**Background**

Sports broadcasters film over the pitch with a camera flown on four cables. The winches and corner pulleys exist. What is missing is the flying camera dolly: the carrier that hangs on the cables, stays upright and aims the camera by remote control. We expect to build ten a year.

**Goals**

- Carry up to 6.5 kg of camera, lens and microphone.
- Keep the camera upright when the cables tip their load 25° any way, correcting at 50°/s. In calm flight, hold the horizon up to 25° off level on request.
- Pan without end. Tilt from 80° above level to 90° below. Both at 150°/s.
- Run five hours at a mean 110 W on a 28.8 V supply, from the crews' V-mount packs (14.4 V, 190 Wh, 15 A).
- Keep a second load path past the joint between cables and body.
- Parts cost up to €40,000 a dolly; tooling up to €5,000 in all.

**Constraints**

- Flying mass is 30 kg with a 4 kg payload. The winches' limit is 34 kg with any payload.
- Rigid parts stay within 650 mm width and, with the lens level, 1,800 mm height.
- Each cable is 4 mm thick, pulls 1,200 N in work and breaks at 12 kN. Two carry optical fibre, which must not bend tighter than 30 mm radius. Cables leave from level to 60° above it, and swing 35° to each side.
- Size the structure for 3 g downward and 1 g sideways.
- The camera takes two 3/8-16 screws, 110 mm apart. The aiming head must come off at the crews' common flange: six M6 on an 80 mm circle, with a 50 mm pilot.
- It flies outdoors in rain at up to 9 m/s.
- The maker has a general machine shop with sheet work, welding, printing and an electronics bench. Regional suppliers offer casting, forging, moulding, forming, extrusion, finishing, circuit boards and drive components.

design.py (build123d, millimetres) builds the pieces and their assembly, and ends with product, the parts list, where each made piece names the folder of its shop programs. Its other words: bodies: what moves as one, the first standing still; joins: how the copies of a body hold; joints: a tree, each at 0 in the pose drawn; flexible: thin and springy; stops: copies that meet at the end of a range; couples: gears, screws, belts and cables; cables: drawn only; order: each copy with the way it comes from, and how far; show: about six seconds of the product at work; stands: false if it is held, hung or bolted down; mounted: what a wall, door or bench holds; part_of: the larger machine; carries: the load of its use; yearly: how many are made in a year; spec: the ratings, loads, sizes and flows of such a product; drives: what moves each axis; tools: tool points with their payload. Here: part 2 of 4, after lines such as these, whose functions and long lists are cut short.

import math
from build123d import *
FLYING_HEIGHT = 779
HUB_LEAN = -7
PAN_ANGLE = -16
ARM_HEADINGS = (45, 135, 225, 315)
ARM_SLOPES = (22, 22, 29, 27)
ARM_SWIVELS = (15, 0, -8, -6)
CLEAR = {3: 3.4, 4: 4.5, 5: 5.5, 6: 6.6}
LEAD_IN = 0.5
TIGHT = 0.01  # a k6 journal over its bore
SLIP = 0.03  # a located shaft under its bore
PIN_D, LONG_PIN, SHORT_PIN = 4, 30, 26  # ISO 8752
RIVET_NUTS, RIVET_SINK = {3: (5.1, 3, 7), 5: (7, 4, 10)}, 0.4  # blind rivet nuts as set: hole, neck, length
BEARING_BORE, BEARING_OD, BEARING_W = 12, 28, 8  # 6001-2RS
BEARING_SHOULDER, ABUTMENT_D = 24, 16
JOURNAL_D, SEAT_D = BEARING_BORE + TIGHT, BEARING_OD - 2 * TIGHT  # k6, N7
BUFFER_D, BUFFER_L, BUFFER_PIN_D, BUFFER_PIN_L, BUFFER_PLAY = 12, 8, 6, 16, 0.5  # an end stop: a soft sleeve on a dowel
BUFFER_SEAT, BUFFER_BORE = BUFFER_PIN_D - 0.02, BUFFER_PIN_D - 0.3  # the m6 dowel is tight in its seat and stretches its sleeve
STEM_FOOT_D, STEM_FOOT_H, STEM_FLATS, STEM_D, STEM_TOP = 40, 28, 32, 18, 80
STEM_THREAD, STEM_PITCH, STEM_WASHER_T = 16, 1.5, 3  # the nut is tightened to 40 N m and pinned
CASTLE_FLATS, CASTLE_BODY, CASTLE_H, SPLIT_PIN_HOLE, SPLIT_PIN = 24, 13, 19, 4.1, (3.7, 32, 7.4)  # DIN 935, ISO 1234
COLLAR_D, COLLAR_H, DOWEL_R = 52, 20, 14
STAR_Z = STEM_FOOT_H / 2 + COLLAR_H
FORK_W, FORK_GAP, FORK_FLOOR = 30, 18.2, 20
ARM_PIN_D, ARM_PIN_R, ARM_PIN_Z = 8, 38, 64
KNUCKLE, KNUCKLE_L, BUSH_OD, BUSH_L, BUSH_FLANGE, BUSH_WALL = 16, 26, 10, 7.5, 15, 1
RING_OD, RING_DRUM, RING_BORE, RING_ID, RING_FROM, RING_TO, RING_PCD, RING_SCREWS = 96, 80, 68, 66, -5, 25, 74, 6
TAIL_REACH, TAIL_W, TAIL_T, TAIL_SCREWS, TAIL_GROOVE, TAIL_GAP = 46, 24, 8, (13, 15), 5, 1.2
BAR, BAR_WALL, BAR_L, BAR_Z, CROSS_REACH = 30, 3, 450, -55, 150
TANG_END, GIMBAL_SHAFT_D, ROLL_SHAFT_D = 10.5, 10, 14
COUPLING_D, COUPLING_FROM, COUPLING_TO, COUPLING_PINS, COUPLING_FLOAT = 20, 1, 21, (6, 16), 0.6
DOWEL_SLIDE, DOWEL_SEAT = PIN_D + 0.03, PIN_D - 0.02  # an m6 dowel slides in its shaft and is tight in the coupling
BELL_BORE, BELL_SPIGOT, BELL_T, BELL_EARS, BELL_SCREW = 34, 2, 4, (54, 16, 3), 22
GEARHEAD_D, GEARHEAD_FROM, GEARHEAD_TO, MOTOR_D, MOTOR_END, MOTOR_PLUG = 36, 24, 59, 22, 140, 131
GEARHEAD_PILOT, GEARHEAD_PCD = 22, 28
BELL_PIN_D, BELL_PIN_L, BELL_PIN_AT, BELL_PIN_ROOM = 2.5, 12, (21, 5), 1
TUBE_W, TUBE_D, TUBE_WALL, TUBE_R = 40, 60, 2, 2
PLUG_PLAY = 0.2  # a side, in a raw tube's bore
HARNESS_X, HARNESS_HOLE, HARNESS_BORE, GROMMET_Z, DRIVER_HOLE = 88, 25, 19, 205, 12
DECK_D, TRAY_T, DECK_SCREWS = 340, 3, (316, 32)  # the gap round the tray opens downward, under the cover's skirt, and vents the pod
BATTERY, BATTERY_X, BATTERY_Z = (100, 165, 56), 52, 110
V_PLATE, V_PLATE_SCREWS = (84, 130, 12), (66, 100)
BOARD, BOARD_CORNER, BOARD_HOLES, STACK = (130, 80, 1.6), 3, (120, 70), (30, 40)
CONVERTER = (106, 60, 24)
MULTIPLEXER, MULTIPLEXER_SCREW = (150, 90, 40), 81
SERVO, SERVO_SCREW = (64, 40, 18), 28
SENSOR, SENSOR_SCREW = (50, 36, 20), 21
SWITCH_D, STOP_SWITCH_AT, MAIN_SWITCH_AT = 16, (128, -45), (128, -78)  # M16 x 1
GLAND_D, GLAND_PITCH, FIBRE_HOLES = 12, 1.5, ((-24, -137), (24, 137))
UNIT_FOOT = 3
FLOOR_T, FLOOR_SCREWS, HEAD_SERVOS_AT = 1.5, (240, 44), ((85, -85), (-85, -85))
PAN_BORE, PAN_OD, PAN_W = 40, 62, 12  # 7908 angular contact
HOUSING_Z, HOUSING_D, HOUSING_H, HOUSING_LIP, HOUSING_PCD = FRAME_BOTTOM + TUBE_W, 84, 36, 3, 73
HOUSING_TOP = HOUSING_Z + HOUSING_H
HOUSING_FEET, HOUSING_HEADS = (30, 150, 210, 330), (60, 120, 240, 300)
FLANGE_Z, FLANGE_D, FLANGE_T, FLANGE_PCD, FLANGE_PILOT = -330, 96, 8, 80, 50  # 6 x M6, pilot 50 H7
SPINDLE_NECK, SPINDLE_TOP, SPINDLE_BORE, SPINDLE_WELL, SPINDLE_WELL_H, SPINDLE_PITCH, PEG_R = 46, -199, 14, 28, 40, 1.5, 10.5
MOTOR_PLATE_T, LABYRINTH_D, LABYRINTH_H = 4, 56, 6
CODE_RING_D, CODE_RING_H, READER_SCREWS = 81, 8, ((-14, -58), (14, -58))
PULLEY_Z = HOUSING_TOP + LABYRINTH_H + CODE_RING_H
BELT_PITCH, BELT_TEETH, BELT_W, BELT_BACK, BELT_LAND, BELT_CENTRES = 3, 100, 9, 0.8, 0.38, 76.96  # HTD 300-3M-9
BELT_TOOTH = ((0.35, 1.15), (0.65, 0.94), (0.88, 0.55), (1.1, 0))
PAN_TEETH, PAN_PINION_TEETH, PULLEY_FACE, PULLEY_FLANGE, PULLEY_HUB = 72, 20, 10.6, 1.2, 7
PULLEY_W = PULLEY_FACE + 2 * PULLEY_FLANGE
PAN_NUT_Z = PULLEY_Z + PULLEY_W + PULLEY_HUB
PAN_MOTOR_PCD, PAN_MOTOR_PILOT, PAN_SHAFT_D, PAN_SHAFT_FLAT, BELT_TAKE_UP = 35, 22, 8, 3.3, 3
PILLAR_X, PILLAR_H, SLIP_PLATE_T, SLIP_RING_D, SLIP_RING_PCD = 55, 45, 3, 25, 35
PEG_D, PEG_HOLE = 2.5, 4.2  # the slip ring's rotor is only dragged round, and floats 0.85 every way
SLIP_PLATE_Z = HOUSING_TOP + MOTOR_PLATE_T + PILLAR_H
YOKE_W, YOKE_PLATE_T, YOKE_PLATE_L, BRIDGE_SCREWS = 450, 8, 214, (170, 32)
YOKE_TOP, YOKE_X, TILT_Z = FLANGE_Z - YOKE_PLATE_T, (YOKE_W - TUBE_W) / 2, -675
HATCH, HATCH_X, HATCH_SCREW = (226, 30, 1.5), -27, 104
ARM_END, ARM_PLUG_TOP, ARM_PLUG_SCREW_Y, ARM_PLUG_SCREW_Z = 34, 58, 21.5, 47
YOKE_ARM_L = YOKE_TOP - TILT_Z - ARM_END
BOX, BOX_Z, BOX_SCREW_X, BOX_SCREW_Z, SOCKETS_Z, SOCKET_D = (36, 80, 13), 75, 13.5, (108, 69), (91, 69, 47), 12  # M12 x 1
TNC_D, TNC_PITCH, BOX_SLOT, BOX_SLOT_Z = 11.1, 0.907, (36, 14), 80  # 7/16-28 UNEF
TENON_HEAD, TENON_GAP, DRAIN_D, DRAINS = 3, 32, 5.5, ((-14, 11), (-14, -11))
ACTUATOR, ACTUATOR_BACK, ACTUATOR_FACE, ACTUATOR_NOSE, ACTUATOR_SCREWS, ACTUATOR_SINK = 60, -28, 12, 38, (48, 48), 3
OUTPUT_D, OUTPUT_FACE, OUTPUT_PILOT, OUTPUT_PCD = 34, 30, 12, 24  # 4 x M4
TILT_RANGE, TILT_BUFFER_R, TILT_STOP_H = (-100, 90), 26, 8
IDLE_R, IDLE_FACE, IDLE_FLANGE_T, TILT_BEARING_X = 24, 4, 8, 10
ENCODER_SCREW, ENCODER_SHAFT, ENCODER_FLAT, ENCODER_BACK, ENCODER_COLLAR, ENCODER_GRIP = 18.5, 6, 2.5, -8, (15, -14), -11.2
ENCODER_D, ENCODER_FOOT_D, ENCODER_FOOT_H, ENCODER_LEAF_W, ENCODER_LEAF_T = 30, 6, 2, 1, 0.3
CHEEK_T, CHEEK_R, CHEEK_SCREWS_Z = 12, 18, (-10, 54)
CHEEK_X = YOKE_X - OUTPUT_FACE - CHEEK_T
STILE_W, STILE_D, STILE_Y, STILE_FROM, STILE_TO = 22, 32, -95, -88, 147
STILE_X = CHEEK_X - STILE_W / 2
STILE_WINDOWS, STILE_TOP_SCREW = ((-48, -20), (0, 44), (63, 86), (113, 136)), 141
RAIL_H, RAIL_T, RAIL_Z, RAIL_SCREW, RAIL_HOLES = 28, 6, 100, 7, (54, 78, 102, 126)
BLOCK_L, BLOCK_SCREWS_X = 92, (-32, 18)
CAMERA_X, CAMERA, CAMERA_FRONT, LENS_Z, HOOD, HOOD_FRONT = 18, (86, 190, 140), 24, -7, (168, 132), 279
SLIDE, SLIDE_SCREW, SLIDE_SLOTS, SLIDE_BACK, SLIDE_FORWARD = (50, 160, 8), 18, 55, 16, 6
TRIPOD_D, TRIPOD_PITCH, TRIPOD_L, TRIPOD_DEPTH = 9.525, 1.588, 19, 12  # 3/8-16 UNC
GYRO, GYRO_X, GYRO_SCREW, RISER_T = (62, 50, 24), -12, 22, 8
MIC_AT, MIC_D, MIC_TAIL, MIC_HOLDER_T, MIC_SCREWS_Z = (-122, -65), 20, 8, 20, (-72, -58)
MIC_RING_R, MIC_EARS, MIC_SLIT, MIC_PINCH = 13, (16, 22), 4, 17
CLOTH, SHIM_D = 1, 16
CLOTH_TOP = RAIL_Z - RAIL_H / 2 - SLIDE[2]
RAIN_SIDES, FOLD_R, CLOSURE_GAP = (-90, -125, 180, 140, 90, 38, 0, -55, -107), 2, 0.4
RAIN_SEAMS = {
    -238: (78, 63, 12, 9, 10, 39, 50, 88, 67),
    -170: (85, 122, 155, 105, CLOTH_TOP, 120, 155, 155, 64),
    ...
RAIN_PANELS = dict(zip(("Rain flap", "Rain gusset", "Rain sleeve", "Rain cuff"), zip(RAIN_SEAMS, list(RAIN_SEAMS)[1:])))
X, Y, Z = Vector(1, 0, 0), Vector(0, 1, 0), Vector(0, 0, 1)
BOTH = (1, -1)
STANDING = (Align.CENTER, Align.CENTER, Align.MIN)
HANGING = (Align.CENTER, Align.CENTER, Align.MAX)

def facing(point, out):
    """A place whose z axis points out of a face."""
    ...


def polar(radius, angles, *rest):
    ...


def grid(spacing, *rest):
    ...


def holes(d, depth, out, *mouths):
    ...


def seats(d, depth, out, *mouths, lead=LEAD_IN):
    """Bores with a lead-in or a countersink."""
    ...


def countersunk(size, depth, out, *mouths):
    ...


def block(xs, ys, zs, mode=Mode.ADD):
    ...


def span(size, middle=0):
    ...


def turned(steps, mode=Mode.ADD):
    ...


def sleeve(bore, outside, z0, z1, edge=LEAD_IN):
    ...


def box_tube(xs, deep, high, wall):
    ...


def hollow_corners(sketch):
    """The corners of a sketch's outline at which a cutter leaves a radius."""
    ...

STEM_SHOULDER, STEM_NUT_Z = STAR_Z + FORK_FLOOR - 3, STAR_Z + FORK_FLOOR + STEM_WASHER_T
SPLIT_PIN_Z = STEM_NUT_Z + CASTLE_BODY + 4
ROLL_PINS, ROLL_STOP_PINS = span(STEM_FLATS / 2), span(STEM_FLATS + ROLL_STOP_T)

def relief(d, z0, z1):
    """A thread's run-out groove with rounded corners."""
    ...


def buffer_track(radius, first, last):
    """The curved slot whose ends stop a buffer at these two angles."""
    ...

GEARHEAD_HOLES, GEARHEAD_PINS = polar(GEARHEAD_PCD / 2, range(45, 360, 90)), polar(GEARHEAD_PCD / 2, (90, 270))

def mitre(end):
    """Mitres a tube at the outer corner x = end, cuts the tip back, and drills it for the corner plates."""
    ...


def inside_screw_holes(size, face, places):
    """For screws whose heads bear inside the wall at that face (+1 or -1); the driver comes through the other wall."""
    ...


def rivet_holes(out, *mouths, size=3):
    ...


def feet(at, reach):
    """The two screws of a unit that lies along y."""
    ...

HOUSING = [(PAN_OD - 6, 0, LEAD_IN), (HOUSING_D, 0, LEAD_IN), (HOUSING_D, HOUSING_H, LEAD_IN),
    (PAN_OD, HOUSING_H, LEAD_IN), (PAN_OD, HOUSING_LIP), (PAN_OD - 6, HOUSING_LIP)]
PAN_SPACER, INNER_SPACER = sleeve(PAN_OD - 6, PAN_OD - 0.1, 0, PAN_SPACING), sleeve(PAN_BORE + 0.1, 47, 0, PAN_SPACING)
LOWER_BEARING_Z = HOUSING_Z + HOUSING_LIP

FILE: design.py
SPINDLE = [(SPINDLE_BORE, FLANGE_Z - 4, 1), (FLANGE_PILOT - SLIP, FLANGE_Z - 4, LEAD_IN),
    (FLANGE_PILOT - SLIP, FLANGE_Z), (FLANGE_D, FLANGE_Z, LEAD_IN),
           (FLANGE_D, FLANGE_Z + FLANGE_T, LEAD_IN), (SPINDLE_NECK, FLANGE_Z + FLANGE_T),
               (SPINDLE_NECK, LOWER_BEARING_Z, LEAD_IN), (PAN_BORE + TIGHT, LOWER_BEARING_Z),
           (PAN_BORE + TIGHT, HOUSING_TOP), (PAN_BORE, HOUSING_TOP + 1), (PAN_BORE, SPINDLE_TOP, 1.2), (SPINDLE_WELL, SPINDLE_TOP, LEAD_IN),
           (SPINDLE_WELL, SPINDLE_TOP - SPINDLE_WELL_H), (SPINDLE_BORE, SPINDLE_TOP - SPINDLE_WELL_H)]
SPINDLE_RELIEF = (37.6, PAN_NUT_Z - 2.5, PAN_NUT_Z + 0.5)
CATCH_Z, CATCH_DEPTH = PULLEY_Z + PULLEY_HUB / 2, 2
LABYRINTH = [(PAN_BORE + 0.1, 0, LEAD_IN), (SPINDLE_NECK, 0, 0.3), (SPINDLE_NECK, 1), (LABYRINTH_D, 1, 0.3), (LABYRINTH_D, MOTOR_PLATE_T + 0.5),
             (LABYRINTH_D + 8, MOTOR_PLATE_T + 0.5), (LABYRINTH_D + 8, LABYRINTH_H, 0.3), (PAN_BORE + 0.1, LABYRINTH_H, LEAD_IN)]
PAN_MOTOR_HOLES = polar(PAN_MOTOR_PCD / 2, (30, 150, 210, 330))
FLANGE_HOLES = polar(FLANGE_PCD / 2, range(0, 360, 60))
SLIP_RING_HOLES = polar(SLIP_RING_PCD / 2, (90, 210, 330))


def make_pan_floor():
    with BuildPart() as floor:
        Cylinder(DECK_D / 2, FLOOR_T, align=STANDING)
        holes(FLANGE_D + 2, FLOOR_T, -Z, (0, 0))
        holes(CLEAR[3], FLOOR_T, -Z, *grid(FLOOR_SCREWS))
        holes(CLEAR[3], FLOOR_T, -Z, *[p for at in HEAD_SERVOS_AT for p in feet(at, SERVO_SCREW)])
    return floor.part


def make_pan_housing():
    with BuildPart() as housing:
        turned(HOUSING)
        holes(5, 15, -Z, *polar(HOUSING_PCD / 2, HOUSING_FEET))
        holes(4, 12, Z, *polar(HOUSING_PCD / 2, HOUSING_HEADS, HOUSING_H))
    return housing.part


def make_pan_spacer():
    with BuildPart() as spacer:
        turned(PAN_SPACER)
    return spacer.part


def make_inner_spacer():
    """Lapped with the outer spacer to one length: the nut clamps rings, encoder and pulley solid, and the pair keeps its own light preload."""
    with BuildPart() as spacer:
        turned(INNER_SPACER)
    return spacer.part


def make_pan_spindle():
    with BuildPart() as spindle:
        turned(SPINDLE)
        relief(*SPINDLE_RELIEF)
        holes(6, FLANGE_T, -Z, *[(*p, FLANGE_Z) for p in FLANGE_HOLES])
        for s in BOTH:  # the pulley's two screws drive on these flats, and catch the head if the nut lets go
            holes(6.5, CATCH_DEPTH, X * s, (s * PAN_BORE / 2, 0, CATCH_Z))
        holes(PEG_HOLE, 6, Z, (0, PEG_R, SPINDLE_TOP - SPINDLE_WELL_H))  # drives the slip ring
    return spindle.part


def make_labyrinth_ring():
    with BuildPart() as ring:
        turned(LABYRINTH)
    return ring.part


def make_pan_motor_plate():
    with BuildPart() as plate:
        with BuildSketch() as outline:
            half = [(24, -70), (PILLAR_X + 9, -14), (PILLAR_X + 9, 14), (26, BELT_CENTRES + 24)]
            Polygon(*half, *[(-x, y) for x, y in half[::-1]], align=None)
            fillet(outline.vertices(), 8)
            Circle(LABYRINTH_D / 2 + 0.5, mode=Mode.SUBTRACT)
            with Locations((0, BELT_CENTRES)):
                SlotCenterToCenter(BELT_TAKE_UP, PAN_MOTOR_PILOT + 0.4, rotation=90, mode=Mode.SUBTRACT)
                with Locations(*PAN_MOTOR_HOLES):
                    SlotCenterToCenter(BELT_TAKE_UP, CLEAR[4], rotation=90, mode=Mode.SUBTRACT)
        extrude(amount=MOTOR_PLATE_T)
        countersunk(4, MOTOR_PLATE_T, Z, *polar(HOUSING_PCD / 2, HOUSING_HEADS, MOTOR_PLATE_T))
        holes(4, MOTOR_PLATE_T, -Z, *[(s * PILLAR_X, 0) for s in BOTH])
        holes(3, MOTOR_PLATE_T, -Z, *READER_SCREWS)
    return plate.part


def make_slip_ring_plate():
    with BuildPart() as plate:
        with BuildSketch() as outline:
            SlotCenterToCenter(2 * PILLAR_X, 20)
            Circle(25)
            fillet(hollow_corners(outline), 8)
        extrude(amount=SLIP_PLATE_T)
        holes(SLIP_RING_D + 1, SLIP_PLATE_T, -Z, (0, 0))
        holes(CLEAR[4], SLIP_PLATE_T, -Z, *[(s * PILLAR_X, 0) for s in BOTH])
        holes(3, SLIP_PLATE_T, -Z, *SLIP_RING_HOLES)
    return plate.part


# Yoke
def make_yoke_plate():
    with BuildPart() as plate:
        with BuildSketch() as outline:
            half = [(30, -FLANGE_D / 2), (YOKE_PLATE_L / 2, -TUBE_D / 2 + 2), (YOKE_PLATE_L / 2, TUBE_D / 2 - 2), (30, FLANGE_D / 2)]
            Polygon(*half, *[(-x, -y) for x, y in half], align=None)
            fillet(outline.vertices(), 10)
        extrude(amount=YOKE_PLATE_T)
        seats(FLANGE_PILOT, YOKE_PLATE_T, Z, (0, 0, YOKE_PLATE_T))
        countersunk(6, YOKE_PLATE_T, -Z, *FLANGE_HOLES)
        holes(6, YOKE_PLATE_T, -Z, *grid(BRIDGE_SCREWS))
    return plate.part


def make_yoke_bridge():
    with BuildPart() as bridge:
        box_tube(span(YOKE_W), TUBE_D, TUBE_W, TUBE_WALL)
        for end in span(YOKE_W):
            mitre(end)
        inside_screw_holes(6, 1, grid(BRIDGE_SCREWS))
        holes(HARNESS_HOLE, TUBE_WALL, Z, (0, 0, TUBE_W / 2))
        with BuildSketch(Plane.XZ.offset(TUBE_D / 2)):  # reaches the slip ring's leads
            SlotOverall(70, 18)
        extrude(amount=-TUBE_WALL, mode=Mode.SUBTRACT)
        rivet_holes(-Y, *[(x, -TUBE_D / 2, 0) for x in span(2 * HATCH_SCREW, HATCH_X)])
    return bridge.part


def make_bridge_hatch():
    with BuildPart() as hatch:
        with BuildSketch():
            RectangleRounded(*HATCH[:2], 2)
        extrude(amount=HATCH[2])
        holes(CLEAR[3], HATCH[2], -Z, *[(s * HATCH_SCREW, 0) for s in BOTH])
    return hatch.part


def make_right_yoke_arm():
    """x counts up from the tilt axis; the connector box sits on +y."""
    with BuildPart() as arm:
        box_tube((ARM_END, ARM_END + YOKE_ARM_L), TUBE_D, TUBE_W, TUBE_WALL)
        mitre(ARM_END + YOKE_ARM_L)
        holes(CLEAR[4], TUBE_W, Z, *[(ARM_PLUG_SCREW_Z, s * ARM_PLUG_SCREW_Y, TUBE_W / 2) for s in BOTH])
        rivet_holes(Y, *[(x, TUBE_D / 2, s * BOX_SCREW_X) for x in BOX_SCREW_Z for s in BOTH])
        with BuildSketch(Plane.XZ.offset(-TUBE_D / 2)):
            with Locations((BOX_SLOT_Z, 0)):
                SlotOverall(*BOX_SLOT)
        extrude(amount=TUBE_WALL, mode=Mode.SUBTRACT)
    return arm.part


def make_left_yoke_arm():
    right = make_right_yoke_arm()
    with BuildPart() as arm:
        mirror(right, about=Plane.XZ)
    return arm.part


def make_connector_box():
    with BuildPart() as box:
        with BuildSketch():
            RectangleRounded(*BOX[:2], 3)
        extrude(amount=BOX[2])
        with BuildSketch():
            RectangleRounded(19, BOX[1] - 6, 4.5)
        extrude(amount=BOX[2] - 4, mode=Mode.SUBTRACT)
        block(span(10), (-BOX[1], 0), (0, 1), Mode.SUBTRACT)  # a weep
        holes(SOCKET_D, BOX[2], -Z, *[(0, z - BOX_Z) for z in SOCKETS_Z])
        holes(CLEAR[3], BOX[2], -Z, *[(s * BOX_SCREW_X, z - BOX_Z) for z in BOX_SCREW_Z for s in BOTH])
    return box.part


def arm_plug():
    """The forked tenon by which a tilt end sits in its yoke arm; what water gets into the arm runs out through its head."""
    wide, deep = (size - 2 * (TUBE_WALL + PLUG_PLAY) for size in (TUBE_W, TUBE_D))
    block(span(TUBE_W), span(TUBE_D), (ARM_END - TENON_HEAD, ARM_END))
    with BuildSketch(Plane.XY.offset(ARM_END), mode=Mode.PRIVATE) as tenon:
        RectangleRounded(wide, deep, 2)
        Rectangle(TUBE_W, TENON_GAP, mode=Mode.SUBTRACT)
    extrude(tenon.sketch, ARM_PLUG_TOP - ARM_END)
    holes(DRAIN_D, TENON_HEAD, Z, *[(*p, ARM_END) for p in DRAINS])
    for s in BOTH:
        holes(4, 12, X * s, *[(s * wide / 2, y, ARM_PLUG_SCREW_Z) for y in span(2 * ARM_PLUG_SCREW_Y)])


def make_tilt_case():
    """Carries the tilt actuator by its nose. The two ends of its rib are the tilt stops."""
    with BuildPart() as case:
        block((ACTUATOR_FACE, TUBE_W / 2), span(ACTUATOR), (-ACTUATOR / 2, ARM_END))
        fillet(case.edges().filter_by(Axis.X).group_by(Axis.Z)[0], 5)
        arm_plug()
        with BuildSketch(Plane.YZ.offset(TUBE_W / 2)):
            Circle(TILT_BUFFER_R + 3.5)
            Circle(TILT_BUFFER_R - 4.5, mode=Mode.SUBTRACT)
            add(buffer_track(TILT_BUFFER_R, *[180 + end for end in TILT_RANGE]), mode=Mode.SUBTRACT)
        extrude(amount=TILT_STOP_H)
        seats(ACTUATOR_NOSE, TUBE_W, -X, (ACTUATOR_FACE, 0, 0))
        holes(4, TUBE_W / 2 - ACTUATOR_FACE, -X, *[(ACTUATOR_FACE, y, z) for y, z in grid(ACTUATOR_SCREWS)])
    return case.part


def make_idle_block():
    """Of steel, so that it balances the tilt actuator about the pan axis."""
    with BuildPart() as idle:
        with BuildSketch(Plane.YZ.offset(IDLE_FACE)):
            Circle(IDLE_R)
            Polygon(*polar(IDLE_R, (191, -11)), (TUBE_D / 2, ARM_END - TENON_HEAD), (-TUBE_D / 2, ARM_END - TENON_HEAD), align=None)
        extrude(amount=TUBE_W / 2 - IDLE_FACE)
        arm_plug()
        seats(BEARING_OD, TUBE_W / 2, X, (TUBE_W / 2, 0, 0))  # H7: the bearing floats, and the actuator locates the cradle
        holes(3, 10, -X, *[(IDLE_FACE, s * ENCODER_SCREW, 0) for s in BOTH])
    return idle.part


OUTPUT_HOLES = polar(OUTPUT_PCD / 2, range(45, 360, 90))
OUTPUT_END = [(OUTPUT_D, OUTPUT_FACE, LEAD_IN), (OUTPUT_PILOT - SLIP, OUTPUT_FACE), (OUTPUT_PILOT - SLIP, OUTPUT_FACE + 3, LEAD_IN), (0, OUTPUT_FACE + 3)]
IDLE_STUB = [(0, ENCODER_COLLAR[1]), (ENCODER_SHAFT - SLIP, ENCODER_COLLAR[1], LEAD_IN), (ENCODER_SHAFT - SLIP, TILT_BEARING_X - 3),
             (JOURNAL_D, TILT_BEARING_X - 3, LEAD_IN), (JOURNAL_D, TILT_BEARING_X + BEARING_W), (ABUTMENT_D, TILT_BEARING_X + BEARING_W, 0.3),
             (ABUTMENT_D, OUTPUT_FACE - IDLE_FLANGE_T), (OUTPUT_D, OUTPUT_FACE - IDLE_FLANGE_T, LEAD_IN), *OUTPUT_END]


def make_idle_stub():
    with BuildPart() as stub:
        turned(IDLE_STUB)
        holes(4, IDLE_FLANGE_T, Z, *[(*p, OUTPUT_FACE) for p in OUTPUT_HOLES])
        block(span(ENCODER_SHAFT), (-ENCODER_FLAT, -ENCODER_SHAFT), (ENCODER_COLLAR[1], ENCODER_BACK), Mode.SUBTRACT)  # for the encoder's set screw
    return stub.part


# Camera cradle
def make_cheek():
    """x lies along the lens, y points up."""
    back, front = span(STILE_D, STILE_Y)
    low, high = CHEEK_SCREWS_Z[0] - 12, CHEEK_SCREWS_Z[1] + 12
    with BuildPart() as cheek:
        with BuildSketch() as outline:
            Polygon((back, low), *polar(CHEEK_R, (-88, 60)), (front, high), (back, high), align=None)
            fillet(outline.vertices().sort_by(Axis.X)[:3], 6)
            Circle(CHEEK_R)
        extrude(amount=CHEEK_T)
        with BuildSketch() as windows:
            Polygon((-74, -11), (-29, -9), (-48, 35), align=None)
            Polygon((-82, -7), (-56, 41), (-103, 45), align=None)
            fillet(windows.vertices(), 6.5)
        extrude(amount=CHEEK_T, mode=Mode.SUBTRACT)
        seats(OUTPUT_PILOT, CHEEK_T, Z, (0, 0, CHEEK_T))
        seats(OUTPUT_PILOT, CHEEK_T, -Z, (0, 0, 0))
        holes(CLEAR[4], CHEEK_T, -Z, *OUTPUT_HOLES)
        holes(BUFFER_SEAT, CHEEK_T, -Z, (-TILT_BUFFER_R, 0))
        holes(CLEAR[5], CHEEK_T, -Z, *[(STILE_Y, z) for z in CHEEK_SCREWS_Z])
    return cheek.part


def make_cradle_post():
    with BuildPart() as post:
        with BuildSketch(Plane.YZ):
            with Locations((0, (STILE_FROM + STILE_TO) / 2)):
                RectangleRounded(STILE_D, STILE_TO - STILE_FROM, 3)
            for low, high in STILE_WINDOWS:
                with Locations((0, (low + high) / 2)):
                    SlotOverall(high - low, 22, rotation=90, mode=Mode.SUBTRACT)
        extrude(amount=STILE_W / 2, both=True)
        holes(5, STILE_W, X, *[(STILE_W / 2, 0, z) for z in CHEEK_SCREWS_Z])
        for s in BOTH:
            holes(4, 13.5, Y * s, *[(0, s * STILE_D / 2, z) for z in span(2 * RAIL_SCREW, RAIL_Z)])
        holes(CLEAR[4], STILE_D, Y, *[(0, STILE_D / 2, z) for z in MIC_SCREWS_Z])
        holes(4, 12, -Y, (0, -STILE_D / 2, STILE_TOP_SCREW))  # for an accessory
    return post.part


RAIL_SCREWS = [*grid((2 * STILE_X, 2 * RAIL_SCREW)), *[(x, 0) for x in BLOCK_SCREWS_X]]


def make_drilled_bar():
    with BuildPart() as bar:
        with BuildSketch():
            RectangleRounded(2 * CHEEK_X, RAIL_H, 2)
        extrude(amount=RAIL_T)
        holes(11, RAIL_T, -Z, *[(s * x, 0) for x in RAIL_HOLES for s in BOTH])
        holes(CLEAR[4], RAIL_T, -Z, *RAIL_SCREWS)
    return bar.part


def make_slide_block():
    with BuildPart() as carrier:
        Box(BLOCK_L, STILE_D, RAIL_H)
        fillet(carrier.edges().filter_by(Axis.Z), 2)
        for d, depth in ((CLEAR[6], RAIL_H), (11, 10)):
            holes(d, depth, Z, *[(x, 0, RAIL_H / 2) for x in span(2 * SLIDE_SCREW, CAMERA_X)])
        holes(3, 12, Z, *[(x, 0, RAIL_H / 2) for x in span(2 * GYRO_SCREW, GYRO_X)])
        for s in BOTH:
            holes(4, 13.5, Y * s, *[(x, s * STILE_D / 2, 0) for x in BLOCK_SCREWS_X])
    return carrier.part


def make_balance_slide():
    """The camera balances as it stands, and slides either way in closed slots. Their front ends keep the upturned hood 3 clear of the bridge."""
    with BuildPart() as slide:
        with BuildSketch():
            with Locations((0, (SLIDE_FORWARD - SLIDE_BACK) / 2)):
                RectangleRounded(*SLIDE[:2], 6)
                with GridLocations(0, 2 * SLIDE_SLOTS, 1, 2):
                    SlotCenterToCenter(SLIDE_FORWARD + SLIDE_BACK, 10, rotation=90, mode=Mode.SUBTRACT)
        extrude(amount=SLIDE[2])
        holes(6, SLIDE[2], -Z, *[(s * SLIDE_SCREW, 0) for s in BOTH])
    return slide.part


def make_gyro_riser():
    with BuildPart() as riser:
        with BuildSketch():
            RectangleRounded(2 * GYRO_SCREW + 10, STILE_D - 2, 4)
        extrude(amount=RISER_T)
        holes(CLEAR[3], RISER_T, -Z, *[(s * GYRO_SCREW, 0) for s in BOTH])
    return riser.part


def make_microphone_holder():
    """A slit clamp about the microphone's axis."""
    reach, (wide, low) = STILE_X + MIC_AT[0], MIC_EARS
    end = -reach - STILE_W / 2
    with BuildPart() as holder:
        with BuildSketch() as outline:
            Polygon((end, -MIC_RING_R), (-MIC_D, -low), (wide / 2, -low), (wide / 2, 0), (0, MIC_RING_R), (end, MIC_RING_R), align=None)
            fillet(outline.vertices().group_by(Axis.X)[0], 5)
            Circle(MIC_RING_R)
            fillet(hollow_corners(outline), 6.5)
        extrude(amount=MIC_HOLDER_T)
        seats(MIC_D, MIC_HOLDER_T, -Z, (0, 0, 0))
        block(span(MIC_SLIT), (-low, 0), (0, MIC_HOLDER_T), Mode.SUBTRACT)
        holes(4, 14, Z, *[(-reach, z - MIC_AT[1], MIC_HOLDER_T) for z in MIC_SCREWS_Z])
        for d, depth in ((CLEAR[4], wide / 2), (4, 24)):
            holes(d, depth, X, (wide / 2, -MIC_PINCH, MIC_HOLDER_T / 2))
    return holder.part


# The rain cover is sewn from four flat panels of coated nylon, and closes underneath with hook-and-loop tape.
# The laser seals their edges; the tapes over their butted seams are left out
def shim_holes(panel):
    rear, front = RAIN_PANELS[panel]
    return [Vector(CAMERA_X, y, CLOTH_TOP) for y in span(2 * SLIDE_SLOTS, STILE_Y) if rear < y < front]


def seam_corners(y):
    """Where each side meets the next."""
    sides = list(zip(polar(1, RAIN_SIDES), RAIN_SEAMS[y]))
    return [Vector(p * d - q * b, 0, q * a - p * c) / (a * d - b * c) + Y * y for ((a, b), p), ((c, d), q) in zip(sides, sides[1:] + sides[:1])]


def panel_sides(panel):
    """For each side of a panel, from the closure round: the four corners of its flat part, its outward normal, and the angle of the fold that follows it."""
    folds = list(zip(*map(seam_corners, RAIN_PANELS[panel])))
    normals = [(a - before[0]).cross(b - a).normalized() for before, (a, b) in zip(folds[-1:] + folds, folds)]
    angles, ends, starts = [], [], []
    for (a, b), out, following in zip(folds, normals, normals[1:] + normals[:1]):
        along = (b - a).normalized()
        angles.append(math.atan2(out.cross(following).dot(along), out.dot(following)))
        set_back = (FOLD_R + CLOTH * (angles[-1] > 0)) * abs(math.tan(angles[-1] / 2))
        ends.append([p - along.cross(out) * set_back for p in (a, b)])
        starts.append([p + along.cross(following) * set_back for p in (b, a)])
    closure = [(p + q) / 2 for p, q in zip(folds[0], folds[-1])]
    starts.insert(0, [p - X * CLOSURE_GAP / 2 for p in reversed(closure)])
    ends.append([p + X * CLOSURE_GAP / 2 for p in closure])
    return [(start + end, out, angle) for start, end, out, angle in zip(starts, ends, normals + normals[:1], angles + [0])]


def make_rain_panel(panel):
    with BuildPart() as cloth:
        for corners, out, angle in panel_sides(panel):
            a, b = corners[2:]
            extrude(Face(Wire.make_polygon(corners)), CLOTH, dir=-out)
            if angle:
                fold = Axis(a - out * (FOLD_R + CLOTH), b - a) if angle > 0 else Axis(a + out * FOLD_R, a - b)
                revolve(Face(Wire.make_polygon([a, b, b - out * CLOTH, a - out * CLOTH])), fold, abs(math.degrees(angle)))
        for centre in shim_holes(panel):
            holes(SHIM_D + 1, CLOTH, Z, centre)
    return cloth.part


# Standard parts
CAP_HEAD, BUTTON_HEAD, KEY = {3: 5.5, 4: 7, 5: 8.5, 6: 10}, {3: 5.7, 4: 7.6, 5: 9.5}, {3: 2.5, 4: 3, 5: 4, 6: 5}
LOCK_NUT = {3: (5.5, 2.4, 4), 4: (7, 3.2, 5), 5: (8, 4.7, 6.2), 6: (10, 5.2, 7)}


def hexagon(flats, z0, z1, mode=Mode.ADD):
    with BuildSketch(Plane.XY.offset(z0), mode=Mode.PRIVATE) as outline:
        RegularPolygon(flats / 2, 6, major_radius=False)
    extrude(outline.sketch, z1 - z0, mode=mode)


def stepped(*steps):
    """A solid round body, from (diameter, z) corners along its outside."""
    turned([(0, steps[0][1]), *steps, (0, steps[-1][1])])


def screw_sizes(name):
    kind, size = name.split()
    return kind, *(float(v) for v in size.lstrip("M").split("x"))


def make_screw(name):
    kind, d, length = screw_sizes(name)
    with BuildPart() as screw:
        if kind == "ISO4762":
            stepped((d, -length, 0.4), (d, 0), (CAP_HEAD[d], 0), (CAP_HEAD[d], d, 0.4))
            hexagon(KEY[d], d / 2, d, Mode.SUBTRACT)
        elif kind == "ISO7380":
            stepped((d, -length, 0.4), (d, 0), (BUTTON_HEAD[d], 0), (BUTTON_HEAD[d], 0.1 * d), (1.55 * d, 0.34 * d), (0.9 * d, 0.55 * d))
            hexagon(0.6 * d, 0.15 * d, d, Mode.SUBTRACT)
        elif kind == "ISO10642":
            stepped((d, -length, 0.4), (d, -0.62 * d), (2.24 * d, 0))
            hexagon(0.6 * d, -0.4 * d, 0, Mode.SUBTRACT)
        elif kind == "ISO4017":
            stepped((d, -length, 0.6), (d, 0))
            hexagon(LOCK_NUT[d][0], 0, 0.7 * d)
        elif kind == "ISO4026":
            stepped((d, -length, 0.12 * d), (d, 0))
            hexagon(d / 2, -0.4 * length, 0, Mode.SUBTRACT)
        else:
            stepped((0.6, -length), (d, 0.8 * d - length), (d, 0), (5.5, 0), (5.5, 2.4, 1))
    return screw.part


def make_lock_nut(d):
    flats, high, overall = LOCK_NUT[d]
    with BuildPart() as nut:
        hexagon(flats, 0, high)
        stepped((0.94 * flats, high), (0.8 * flats, overall))
        holes(d, overall, -Z, (0, 0))
    return nut.part


def make_castle_nut():
    with BuildPart() as nut:
        hexagon(CASTLE_FLATS, 0, CASTLE_BODY)
        stepped((CASTLE_FLATS - 2, CASTLE_BODY), (CASTLE_FLATS - 2, CASTLE_H, 0.8))
        holes(STEM_THREAD, CASTLE_H, -Z, (0, 0))
        with Locations((0, 0, CASTLE_BODY)), PolarLocations(0, 3, angular_range=180):
            Box(CASTLE_FLATS, 4.5, CASTLE_H, align=STANDING, mode=Mode.SUBTRACT)
    return nut.part


def make_split_pin():
    shank, length, eye = SPLIT_PIN
    with BuildPart() as pin:  # before its legs are opened
        with BuildSketch(Plane.XZ), Locations((0, eye / 2 - 0.5)):
            Circle(eye / 2)
            Circle((eye - shank) / 2, mode=Mode.SUBTRACT)
        extrude(amount=shank / 2, both=True)
        stepped((shank - 0.1, -length, 0.5), (shank - 0.1, 1))
        block(span(0.1), span(shank), (-length, -1), Mode.SUBTRACT)
    return pin.part


def make_flanged_bush():
    with BuildPart() as bush:
        turned([(ARM_PIN_D, BUSH_WALL - BUSH_L), (BUSH_OD, BUSH_WALL - BUSH_L, 0.3), (BUSH_OD, 0), (BUSH_FLANGE, 0),
                (BUSH_FLANGE, BUSH_WALL), (ARM_PIN_D, BUSH_WALL, LEAD_IN)])
    return bush.part


def make_dowel(d, length):
    with BuildPart() as dowel:
        stepped((d, 0, 0.1 * d), (d, length, 0.1 * d))
    return dowel.part


def make_tube_plug():
    bore = BAR - 2 * BAR_WALL
    with BuildPart() as plug:
        with BuildSketch():
            RectangleRounded(BAR, BAR, TUBE_R)
        extrude(amount=3)
        fillet(plug.edges().group_by(Axis.Z)[-1], 1.2)
        Box(bore - 2.4, bore - 2.4, 13, align=HANGING)
        with Locations(*[(0, 0, z) for z in range(-11, 0, 3)]):
            Box(bore, bore, 0.9)
        Box(bore - 5.6, bore - 5.6, 13, align=HANGING, mode=Mode.SUBTRACT)
    return plug.part


def make_ring(bore, outside, wide):
    with BuildPart() as ring:
        turned(sleeve(bore, outside, 0, wide, 0.2))
    return ring.part


def make_spring_pin(d, length):
    with BuildPart() as pin:  # as fitted; free, it is a tenth larger
        turned([(0.6 * d, -length), (d, -length, 0.3), (d, 0, 0.3), (0.6 * d, 0)])
        block(span(0.12 * d), (-d, 0), (-length, 0), Mode.SUBTRACT)
    return pin.part


def make_rivet_nut(d):
    hole, neck, length = RIVET_NUTS[d]
    with BuildPart() as nut:  # without the collar that folds out behind the wall
        turned([(d, -length), (hole, -length, 0.4), (hole, -RIVET_SINK), (hole + 2 * RIVET_SINK, 0), (d + 0.7, 0), (d + 0.7, -neck), (d, -neck)])
    return nut.part


def make_thumb_screw():
    with BuildPart() as screw:  # DIN 464
        stepped((4, -10, 0.4), (4, 0), (8, 0), (8, 6), (16, 6, 0.4), (16, 9.5, 0.4))
    return screw.part


def make_gland():
    with BuildPart() as gland:
        stepped((GLAND_D, -8), (GLAND_D, 5.5), (16.8, 5.5), (16.8, 16), (GLAND_D, 22))
        hexagon(15, 0, 3.5)
        holes(6.6, 30, Z, (0, 0, 22))
    return gland.part

def make_hole_plug():
    with BuildPart() as plug:
        turned([(0, 0), (DRIVER_HOLE - 2.2, 0), (DRIVER_HOLE - 2.2, -9.5), (DRIVER_HOLE - 0.8, -9.5), (DRIVER_HOLE + 0.8, -TUBE_WALL),
                (DRIVER_HOLE - 0.1, -TUBE_WALL), (DRIVER_HOLE - 0.1, 0), (15.5, 0), (15.5, 1.5, 0.6), (0, 1.5)])
        with PolarLocations(0, 2, angular_range=180):
            Box(20, 2, 10, align=HANGING, mode=Mode.SUBTRACT)
    return plug.part


def make_shoulder_screw():
    with BuildPart() as screw:  # ISO 7379, shoulder f9
        stepped((6, -11, 0.6), (6, 0), (ARM_PIN_D - 0.04, 0), (ARM_PIN_D - 0.04, FORK_W), (13, FORK_W), (13, FORK_W + 5.5, 0.6))
        hexagon(4, FORK_W + 2, FORK_W + 6, Mode.SUBTRACT)
    return screw.part


def make_standoff(d, length):
    with BuildPart() as standoff:
        hexagon(CAP_HEAD[d], 0, length)
        stepped((d, -2 * d, 0.4), (d, 0))
        holes(d, 2.5 * d, Z, (0, 0, length))
    return standoff.part


def make_grommet():
    lip, flange = 2, HARNESS_HOLE + 6
    with BuildPart() as grommet:
        with Locations((0, 0, lip / 2), (0, 0, -TUBE_WALL - lip / 2)):
            Cylinder(flange / 2, lip)
        fillet(grommet.edges(), 0.4 * lip)
        Cylinder(HARNESS_HOLE / 2, TUBE_WALL, align=HANGING)
        holes(HARNESS_BORE, TUBE_WALL + 2 * lip, Z, (0, 0, lip))
        fillet(grommet.edges().filter_by(GeomType.CIRCLE).filter_by(lambda e: abs(e.radius - HARNESS_BORE / 2) < 0.01), 0.2 * lip)
    return grommet.part


def make_spindle_nut():
    with BuildPart() as nut:  # KM8 sizes
        turned([(PAN_BORE, 0), (50, 0), (58, 2), (58, 9, 0.5), (PAN_BORE, 9)])
        with PolarLocations(29, 4):
            Box(5, 6, 20, mode=Mode.SUBTRACT)
    return nut.part


def make_gimbal_motor():
    with BuildPart() as motor:
        stepped((GEARHEAD_PILOT - SLIP, GEARHEAD_FROM - 2, 0.3), (GEARHEAD_PILOT - SLIP, GEARHEAD_FROM), (GEARHEAD_D, GEARHEAD_FROM, 0.5),
                (GEARHEAD_D, GEARHEAD_TO, 1), (MOTOR_D, GEARHEAD_TO), (MOTOR_D, MOTOR_END, 1))
        holes(GIMBAL_SHAFT_D + 0.05, 10, -Z, (0, 0, GEARHEAD_FROM - 2))
        holes(3, 8, -Z, *[(*p, GEARHEAD_FROM) for p in GEARHEAD_HOLES])
        holes(BELL_PIN_D, BELL_PIN_L - BELL_T + BELL_PIN_ROOM, -Z, *[(*p, GEARHEAD_FROM) for p in GEARHEAD_PINS])
        holes(9, 3, -Y, (0, -MOTOR_D / 2, MOTOR_PLUG))  # the lead's socket
    return motor.part


def make_gimbal_motor_shaft():
    with BuildPart() as shaft:
        stepped((GIMBAL_SHAFT_D - SLIP, TANG_END + 1, LEAD_IN), (GIMBAL_SHAFT_D - SLIP, GEARHEAD_FROM + 8))
        holes(DOWEL_SLIDE, 2 * GIMBAL_SHAFT_D, X, (GIMBAL_SHAFT_D, 0, COUPLING_PINS[1]))
    return shaft.part


def make_pan_motor():
    with BuildPart() as motor:
        stepped((36, -70, 1), (36, -64), (45, -64, 1), (45, -41, 1), (42, -41), (42, 0, 0.5), (PAN_MOTOR_PILOT, 0), (PAN_MOTOR_PILOT, 2, 0.5))
        block((20, 30), span(14), (-56, -46))  # socket
        holes(PAN_SHAFT_D + 0.05, 10, Z, (0, 0, 2))
        holes(4, 9, Z, *PAN_MOTOR_HOLES)
    return motor.part


def make_pan_motor_shaft():
    tip = PULLEY_Z + PULLEY_HUB + PULLEY_W - HOUSING_TOP - 2
    with BuildPart() as shaft:
        stepped((PAN_SHAFT_D - SLIP, tip, LEAD_IN), (PAN_SHAFT_D - SLIP, -8))
        block(span(PAN_SHAFT_D), (PAN_SHAFT_FLAT, PAN_SHAFT_D), (2, tip), Mode.SUBTRACT)
    return shaft.part


def make_tilt_actuator():
    with BuildPart() as actuator:
        block(span(ACTUATOR), span(ACTUATOR), (ACTUATOR_BACK, ACTUATOR_FACE))
        fillet(actuator.edges().filter_by(Axis.Z), 5)
        chamfer(actuator.edges().group_by(Axis.Z)[0], 1)
        turned([(OUTPUT_D + 0.1, ACTUATOR_FACE), (ACTUATOR_NOSE - SLIP, ACTUATOR_FACE),
                (ACTUATOR_NOSE - SLIP, TUBE_W / 2, LEAD_IN), (OUTPUT_D + 0.1, TUBE_W / 2)])
        for d, depth in ((CLEAR[4], ACTUATOR_FACE - ACTUATOR_BACK), (8, ACTUATOR_SINK)):
            holes(d, depth, -Z, *grid(ACTUATOR_SCREWS, ACTUATOR_BACK))
    return actuator.part


def make_tilt_actuator_output():
    with BuildPart() as output:
        turned([(0, ACTUATOR_FACE + 0.05), (OUTPUT_D, ACTUATOR_FACE + 0.05), *OUTPUT_END])
        holes(4, 10, Z, *[(*p, OUTPUT_FACE) for p in OUTPUT_HOLES])
    return output.part


def pitch_radius(teeth):
    return teeth * BELT_PITCH / math.tau


def make_pulley(teeth, bore, hub, screw_ways):
    """HTD 3M, flanged, its hub down."""
    tip = pitch_radius(teeth) - BELT_LAND
    with BuildPart() as pulley:
        with BuildSketch(Plane.XY.offset(PULLEY_HUB + PULLEY_FLANGE)):
            Circle(tip)
            with PolarLocations(tip, teeth):
                SlotOverall(2.6, 2, mode=Mode.SUBTRACT)
        extrude(amount=PULLEY_FACE)
        with Locations((0, 0, PULLEY_HUB), (0, 0, PULLEY_HUB + PULLEY_W - PULLEY_FLANGE)):
            Cylinder(tip + 2, PULLEY_FLANGE, align=STANDING)
        Cylinder(hub / 2, PULLEY_HUB, align=STANDING)
        seats(bore, PULLEY_HUB + PULLEY_W, -Z, (0, 0))
        for way in screw_ways:
            holes(4, hub / 2, way, way * (hub / 2) + Z * (PULLEY_HUB / 2))
    return pulley.part


def make_pan_belt():
    """Round the spindle's pulley at the origin and the motor's at +x."""
    big, small = pitch_radius(PAN_TEETH), pitch_radius(PAN_PINION_TEETH)
    lean = math.asin((big - small) / BELT_CENTRES)
    run, wrap = BELT_CENTRES * math.cos(lean), small * (math.pi - 2 * lean)

    def point(s, h):
        """s along the pitch line from where it leaves the large pulley, h outside it."""
        if s < run:
            return (big + h) * math.sin(lean) + s * math.cos(lean), (big + h) * math.cos(lean) - s * math.sin(lean)
        if s < run + wrap:
            angle = math.pi / 2 - lean - (s - run) / small
            return BELT_CENTRES + (small + h) * math.cos(angle), (small + h) * math.sin(angle)
        if s < 2 * run + wrap:
            x, y = point(2 * run + wrap - s, h)
            return x, -y
        angle = lean - math.pi / 2 - (s - 2 * run - wrap) / big
        return (big + h) * math.cos(angle), (big + h) * math.sin(angle)

    tooth = [(-u, depth) for u, depth in BELT_TOOTH[::-1]] + list(BELT_TOOTH)
    a, b, c, d = (point(s, BELT_BACK) for s in (0, run, run + wrap, 2 * run + wrap))
    with BuildPart() as belt:
        with BuildLine() as back:
            Line(a, b)
            ThreePointArc(b, (BELT_CENTRES + small + BELT_BACK, 0), c)
            Line(c, d)
            ThreePointArc(d, (-big - BELT_BACK, 0), a)
        teeth = Wire.make_polygon([point((k + 0.5) * BELT_PITCH + u, -BELT_LAND - depth) for k in range(BELT_TEETH) for u, depth in tooth])
        extrude(Face(back.wire(), [teeth]), BELT_W, dir=Z)
    return belt.part


def make_code_ring():
    with BuildPart() as ring:
        turned([(PAN_BORE + SLIP, 0, 0.5), (52, 0), (52, 3), (CODE_RING_D - 6, 3), (CODE_RING_D - 6, 0), (CODE_RING_D, 0), (CODE_RING_D, CODE_RING_H),
                (CODE_RING_D - 6, CODE_RING_H), (CODE_RING_D - 6, 5), (52, 5), (52, CODE_RING_H), (PAN_BORE + SLIP, CODE_RING_H)])
    return ring.part


def make_code_reader():
    with BuildPart() as reader:
        block(span(35), (-CODE_RING_D / 2 - 25, -CODE_RING_D / 2 - 0.3), (0, 12))
        fillet(reader.edges().filter_by(Axis.Z), 1.5)
        holes(CLEAR[3], 12, -Z, *READER_SCREWS)
    return reader.part


SLIP_RING_FOOT = SPINDLE_TOP - SPINDLE_WELL_H - SLIP_PLATE_Z - SLIP_PLATE_T


def make_slip_ring_stator():
    with BuildPart() as stator:
        stepped((SLIP_RING_D, SLIP_RING_FOOT + 5, 0.5), (SLIP_RING_D, 0), (44, 0), (44, 3), (22, 3), (22, 12, 1))
        holes(12.1, 10, -Z, (0, 0, SLIP_RING_FOOT + 5))
        holes(CLEAR[3], 3, -Z, *SLIP_RING_HOLES)
    return stator.part


def make_slip_ring_rotor():
    with BuildPart() as rotor:
        stepped((SLIP_RING_D + 0.5, SLIP_RING_FOOT), (SLIP_RING_D + 0.5, SLIP_RING_FOOT + 4), (12, SLIP_RING_FOOT + 4), (12, SLIP_RING_FOOT + 15))
        with Locations((0, PEG_R, SLIP_RING_FOOT)):
            Cylinder(PEG_D / 2, 4, align=HANGING)
    return rotor.part


def make_tilt_encoder():
    """Rides on the idle stub. Its spring plate only keeps it from turning, and gives to the stub's run-out and float."""
    plate = IDLE_FACE - ENCODER_FOOT_H
    with BuildPart() as encoder:
        stepped((ENCODER_D, ENCODER_BACK, 1.5), (ENCODER_D, IDLE_FACE - 0.5))
        with BuildSketch(Plane.XY.offset(plate)):
            Circle(ENCODER_SCREW + ENCODER_LEAF_W / 2)
            Circle(ENCODER_SCREW - ENCODER_LEAF_W / 2, mode=Mode.SUBTRACT)
            Rectangle(ENCODER_FOOT_D, 2 * ENCODER_SCREW)
        extrude(amount=ENCODER_LEAF_T)
        with Locations(*[(s * ENCODER_SCREW, 0, plate) for s in BOTH]):
            Cylinder(ENCODER_FOOT_D / 2, ENCODER_FOOT_H, align=STANDING)
        holes(12.1, IDLE_FACE - ENCODER_BACK, Z, (0, 0, IDLE_FACE))
        holes(CLEAR[3], ENCODER_FOOT_H, Z, *[(s * ENCODER_SCREW, 0, IDLE_FACE) for s in BOTH])
    return encoder.part


def make_tilt_encoder_hub():
    collar, end = ENCODER_COLLAR
    with BuildPart() as hub:
        stepped((collar, end, 0.3), (collar, ENCODER_BACK - 0.4), (12, ENCODER_BACK - 0.4), (12, IDLE_FACE - 0.5))
        seats(ENCODER_SHAFT, IDLE_FACE - end, Z, (0, 0, IDLE_FACE - 0.5))
        holes(3, collar / 2, -Y, (0, -collar / 2, ENCODER_GRIP))
    return hub.part


# Electrical units
def flanged_unit(size, screw):
    """A closed case along x with a screw foot at each end."""
    with BuildPart() as unit:
        Box(2 * screw - 10, size[1], size[2], align=STANDING)
        fillet(unit.edges().filter_by(Axis.Z), 2)
        chamfer(unit.edges().group_by(Axis.Z)[-1], 1)
        Box(2 * screw + 8, size[1], UNIT_FOOT, align=STANDING)
        holes(CLEAR[3], UNIT_FOOT, -Z, *[(s * screw, 0) for s in BOTH])
    return unit.part


SERVO_SOCKETS = (-14, 0, 14)


def make_servo_drive():
    case = flanged_unit(SERVO, SERVO_SCREW)
    with BuildPart() as drive:
        add(case)
        for x in SERVO_SOCKETS:  # keyed sockets
            block(span(9, x), span(20), (SERVO[2] - 2, SERVO[2]), Mode.SUBTRACT)
    return drive.part


def make_inertial_sensor():
    return flanged_unit(SENSOR, SENSOR_SCREW)


def make_multiplexer():
    case = flanged_unit(MULTIPLEXER, MULTIPLEXER_SCREW)
    with BuildPart() as unit:
        add(case)
        with Locations((0, 0, MULTIPLEXER[2])):
            with GridLocations(0, 9, 1, 8):
                Box(MULTIPLEXER[0] - 20, 5, 8, mode=Mode.SUBTRACT)
    return unit.part


def make_converter():
    with BuildPart() as converter:
        Box(*BOARD[:2], UNIT_FOOT, align=STANDING)
        Box(*CONVERTER, align=STANDING)
        with Locations((0, 0, CONVERTER[2])):
            with GridLocations(0, 8, 1, 7):
                Box(CONVERTER[0], 5, 10, mode=Mode.SUBTRACT)
        holes(CLEAR[3], UNIT_FOOT, -Z, *grid(BOARD_HOLES))
    return converter.part


def v_wedge(play, top):
    """The V-mount dovetail, hanging under z = 0 and narrowing toward -y."""
    return Solid.make_loft([Wire.make_polygon([(-5 - w, -20, z), (5 + w, -20, z),
        (15 + w, 20, z), (15 + w, top, z), (-15 - w, top, z), (-15 - w, 20, z)])
                            for z, w in ((0, play), (-4, 3 + play))], ruled=True)


def make_battery():
    with BuildPart() as battery:
        Box(*BATTERY, align=STANDING)
        fillet(battery.edges().filter_by(Axis.Z), 10)
        chamfer(battery.edges().group_by(Axis.Z)[-1], 6)
        add(v_wedge(0, 22))
    return battery.part


def make_battery_plate():
    with BuildPart() as plate:
        Box(*V_PLATE, align=HANGING)
        fillet(plate.edges().filter_by(Axis.Z), 6)
        add(v_wedge(0.02, V_PLATE[1]), mode=Mode.SUBTRACT)
        with BuildSketch(Plane.YZ):  # the sprung latch
            Polygon((22, -4), (28, -4), (22, -3.4), align=None)
        extrude(amount=5, both=True)
        for d, depth in ((CLEAR[3], V_PLATE[2]), (6.5, V_PLATE[2] - 5)):
            holes(d, depth, Z, *grid(V_PLATE_SCREWS))
    return plate.part


def make_switch():
    with BuildPart() as switch:
        stepped((14, -24), (14, -10), (SWITCH_D, -10), (SWITCH_D, 0), (20, 0), (20, 3, 1), (14, 3), (14, 8, 1.5))
    return switch.part


# The head's six lines, from the top socket down, left box (-1) and right
HEAD_LINES = {
    -1: {"Motor": "M12 x 1, M-coded", "Feedback": "M12 x 1, X-coded", "Sound": "M12 x 1, B-coded"},
    1: {"Video": "TNC coaxial 75 ohm, 3G-SDI", "Camera": "M12 x 1, Y-coded", "Gyro": "M12 x 1, A-coded"}}
PLUG_SEAT, PLUG_OUTLET = 4, 19


def mating_thread(line):
    return (TNC_D, TNC_PITCH) if line == "Video" else (SOCKET_D, 1)


def make_panel_socket(line):
    mating = mating_thread(line)[0]
    with BuildPart() as socket:
        stepped((SOCKET_D, -6, 0.5), (SOCKET_D, 1), (mating, 2), (mating, 11, 0.5))
        hexagon(15, 0, 3)
    return socket.part


def make_angled_plug(line):
    """Its lead leaves toward +x."""
    with BuildPart() as plug:
        stepped((15, 0, 0.5), (15, 11, 0.5), (13, 11), (13, PLUG_OUTLET + 7, 2))
        with Locations(facing((0, 0, PLUG_OUTLET), X)):
            Cone(5.5, 4.5, 18, align=STANDING)
        holes(mating_thread(line)[0], 7, -Z, (0, 0))
    return plug.part


def make_head_gyro():
    with BuildPart() as gyro:
        Box(*GYRO, align=STANDING)
        fillet(gyro.edges().filter_by(Axis.Z), 4)
        chamfer(gyro.edges().group_by(Axis.Z)[-1], 1.5)
        for x in span(36):
            block(span(16, x), span(3, -GYRO[1] / 2), (10, 14), Mode.SUBTRACT)
        for d, depth in ((CLEAR[3], GYRO[2]), (6.5, 4)):
            holes(d, depth, Z, *[(s * GYRO_SCREW, 0, GYRO[2]) for s in BOTH])
    return gyro.part


# Camera, lens and microphone
CAMERA_TOP, CAMERA_BACK = CLOTH_TOP - CLOTH, CAMERA_FRONT - CAMERA[1]
LENS_L = HOOD_FRONT - CAMERA_FRONT
BAYONET_D, BAYONET_L, CLAW_D, CLAW_W, CLAW_T, BAYONET_TURN = 42, 10, 50, 16, 3, 60  # B4 mount, 48 mm flange distance


def bayonet_claws(play=0):
    with BuildSketch(mode=Mode.PRIVATE) as claws:
        with PolarLocations(BAYONET_D / 2, 3):
            Rectangle(CLAW_W, CLAW_W + play)
        Circle((CLAW_D + play) / 2, mode=Mode.INTERSECT)
    return claws.sketch


def make_camera():
    with BuildPart() as camera:
        block(span(CAMERA[0]), (CAMERA_BACK, CAMERA_FRONT - 8), (CAMERA_TOP - CAMERA[2], CAMERA_TOP))
        fillet(camera.edges().filter_by(Axis.Y), 6)
        mount = Plane((0, CAMERA_FRONT, LENS_Z), X, Y)
        with Locations(mount):
            Cylinder(36, 8, align=HANGING)  # the mount's locking ring
        holes(BAYONET_D, BAYONET_L, Y, mount.origin)
        holes(CLAW_D + 1, CLAW_T + 2, Y, mount.origin - Y * (BAYONET_L - CLAW_T))
        extrude(mount * Rot(0, 0, BAYONET_TURN) * bayonet_claws(0.6), -BAYONET_L, mode=Mode.SUBTRACT)
        holes(TRIPOD_D, TRIPOD_DEPTH, Z, *[(0, y, CAMERA_TOP) for y in span(2 * SLIDE_SLOTS, STILE_Y)])
        holes(11, 2, -Y, *[(x, CAMERA_BACK, z - 32) for x, z in grid((24, 24))])
    return camera.part


def make_lens():
    with BuildPart() as lens:
        stepped((BAYONET_D, -BAYONET_L), (BAYONET_D, 0), (62, 0), (62, 30), (76, 34), (76, 130), (86, 134), (86, 190), (98, 198), (98, LENS_L - 56))
        extrude(Pos(0, 0, -BAYONET_L) * bayonet_claws(), CLAW_T)
        for z, size in ((LENS_L - 58, (104, 104, 40)), (LENS_L - 20, (*HOOD, 22)), (LENS_L, (*HOOD, 22))):
            with BuildSketch(Plane.XY.offset(z)):
                RectangleRounded(*size)
        loft(ruled=True)
        for z, size in ((LENS_L - 54, (96, 96, 36)), (LENS_L - 18, (HOOD[0] - 8, HOOD[1] - 8, 18)), (LENS_L, (HOOD[0] - 8, HOOD[1] - 8, 18))):
            with BuildSketch(Plane.XY.offset(z)):
                RectangleRounded(*size)
        loft(ruled=True, mode=Mode.SUBTRACT)
        with BuildSketch(Plane.XY.offset(36)):  # zoom, focus and iris servos
            with Locations((54, 0)):
                RectangleRounded(50, 76, 16)
        extrude(amount=130)
        holes(86, 4, Z, (0, 0, LENS_L - 54))
    return lens.part


def make_front_glass():
    with BuildPart() as glass:
        Cylinder(43, 4, align=HANGING)
    return glass.part


def make_camera_screw():
    with BuildPart() as screw:
        stepped((TRIPOD_D, -TRIPOD_L, 0.8), (TRIPOD_D, 0), (18, 0), (18, 5, 1))
        hexagon(5.5, 1, 5, Mode.SUBTRACT)
    return screw.part


def make_microphone():
    with BuildPart() as microphone:
        stepped((MIC_D - SLIP, -MIC_TAIL, 1), (MIC_D - SLIP, 125), (44, 125), (44, 315))
        fillet([e for e in microphone.edges().filter_by(GeomType.CIRCLE) if e.radius > MIC_D], 10)
        stepped((48, 130, 4), (48, 156, 2))  # the windshield's collar
    return microphone.part


# Where every copy stands, and on which body
PLACES, PLACE_OF, BODIES, SCREWS = {}, {}, {"hub": []}, {}


def put(piece, body, *places):
    """Enters copies of a piece, and gives their names."""
    names = []
    for place in places:
        PLACES.setdefault(piece, []).append(place)
        names.append(f"{piece}-{len(PLACES[piece])}")
        PLACE_OF[names[-1]] = place
    BODIES.setdefault(body, []).extend(names)
    return names


def screws(piece, standard, body, frame, out, *heads):
    SCREWS[piece] = standard
    return put(piece, body, *[frame * facing(head, out) for head in heads])


def bearing(piece, inner_body, outer_body, place):
    return put(f"{piece} inner ring", inner_body, place) + put(f"{piece} outer ring", outer_body, place)


def axes(origin, x, z):
    return Plane(origin=origin, x_dir=x, z_dir=z).location


def spot(frame, point=(0, 0, 0)):
    return (frame * Pos(Vector(point))).position


def way(frame, direction):
    return spot(frame, direction) - spot(frame)


def bring(names, direction, travel=60):
    return [{"put": names, "from": direction, "travel": travel}]


def drive_in(names, sense=1, travel=None):
    """Steps that bring copies in along their own z axes."""
    ways = {}
    for name in names:
        ways.setdefault(tuple(round(v, 6) + 0 for v in way(PLACE_OF[name], Z * sense)), []).append(name)
    travel = travel or max(screw_sizes(SCREWS[n.rpartition("-")[0]])[2] for n in names) + 5
    return [step for direction, alike in ways.items() for step in bring(alike, direction, travel)]


def cross_pins(piece, length, body, frame, out, *middles):
    return put(piece, body, *[frame * facing(middle, out) * Pos(0, 0, length / 2) for middle in middles])


def rivet_nuts(tube, body, frame, out, *mouths, piece="Rivet nut"):
    nuts = put(piece, body, *[frame * facing(mouth, out) for mouth in mouths])
    JOINS.extend([nut, tube, "crimp"] for nut in nuts)
    return drive_in(nuts, travel=12)


def end_stop(body, holder, place):
    """The steps that press a dowel into a face, and a buffer onto the dowel."""
    pin, buffer = put("Buffer pin", body, place * Pos(0, 0, BUFFER_L - BUFFER_PIN_L)), put("Buffer", body, place)
    JOINS.extend([[*pin, *holder, "press"], [*buffer, *pin, "press"]])
    return drive_in(pin, travel=20) + drive_in(buffer, travel=12)


def aside(group, first, steps, direction, travel=60):
    """A sub-assembly that is built on its first copy and then brought in."""
    return [{"group": group, "steps": [{"put": first}, *steps]}, *bring([f"@{group}"], direction, travel)]


LEVEL = Pos(0, 0, FLYING_HEIGHT)
HUB = LEVEL * Rot(0, HUB_LEAN, 0)
YOKE = LEVEL * Rot(0, 0, PAN_ANGLE)
TILT = YOKE * Pos(0, 0, TILT_Z)
SIDES = (Rot(0, 0, 0), Rot(0, 0, 180))
ALONG_X = axes((0, 0, 0), Y, X)
FLIP = Rot(180, 0, 0)
JOINS = []

# Cable hub
stem = put("Stem", "hub", HUB)
roll_shaft = put("Roll shaft", "hub", HUB * axes((0, 0, 0), -X, Y))
roll_pin = cross_pins("Long pin", LONG_PIN, "hub", HUB, X, *[(0, y, 0) for y in ROLL_PINS])
star_pin = cross_pins("Long pin", LONG_PIN, "hub", HUB, Z, (DOWEL_R, 0, STAR_Z - COLLAR_H / 2))
star = put("Hub star", "hub", HUB * Pos(0, 0, STAR_Z) * Rot(0, 0, ARM_HEADINGS[0]))
JOINS += [[pin, *stem, "press"] for pin in roll_pin + star_pin] + [[pin, *roll_shaft, "press"] for pin in roll_pin]
hub_steps = [
    *drive_in(roll_shaft, travel=80), *drive_in(roll_pin + star_pin, travel=45),
    *drive_in(put("Red collar", "hub", HUB * Pos(0, 0, STEM_FOOT_H / 2)), travel=70), *drive_in(star, travel=50),
    *drive_in(put("Stem washer", "hub", HUB * Pos(0, 0, STAR_Z + FORK_FLOOR)), travel=30),
    *drive_in(put("Stem nut", "hub", HUB * Pos(0, 0, STEM_NUT_Z)), travel=30),
    *drive_in(put("Split pin", "hub", HUB * axes((STEM_THREAD / 2 + 0.3, 0, SPLIT_PIN_Z), Z, X)), travel=35)]


def pivot_pin(body, at):
    """A shoulder screw through a fork, its head toward +z."""
    return [*drive_in(put("Arm pin", body, at * Pos(0, 0, -FORK_W / 2)), travel=43),
            *drive_in(put("Arm pin washer", body, at * FLIP * Pos(0, 0, FORK_W / 2)), travel=13),
            *drive_in(put("Arm pin nut", body, at * FLIP * Pos(0, 0, FORK_W / 2 + 1.6)), travel=13)]


KNUCKLES = {f"knuckle {k}": HUB * Rot(0, 0, heading) * Pos(ARM_PIN_R, 0, ARM_PIN_Z) * Rot(90, 0, 0) * Rot(0, 0, slope)
            for k, (heading, slope) in enumerate(zip(ARM_HEADINGS, ARM_SLOPES), 1)}
ARMS = {f"arm {k}": at * Pos(KNUCKLE_L, 0) * Rot(0, swivel, 0) for k, (at, swivel) in enumerate(zip(KNUCKLES.values(), ARM_SWIVELS), 1)}
TAIL_Z = RING_TO - (TAIL_GROOVE + TAIL_GAP) / 2
arm_steps = []
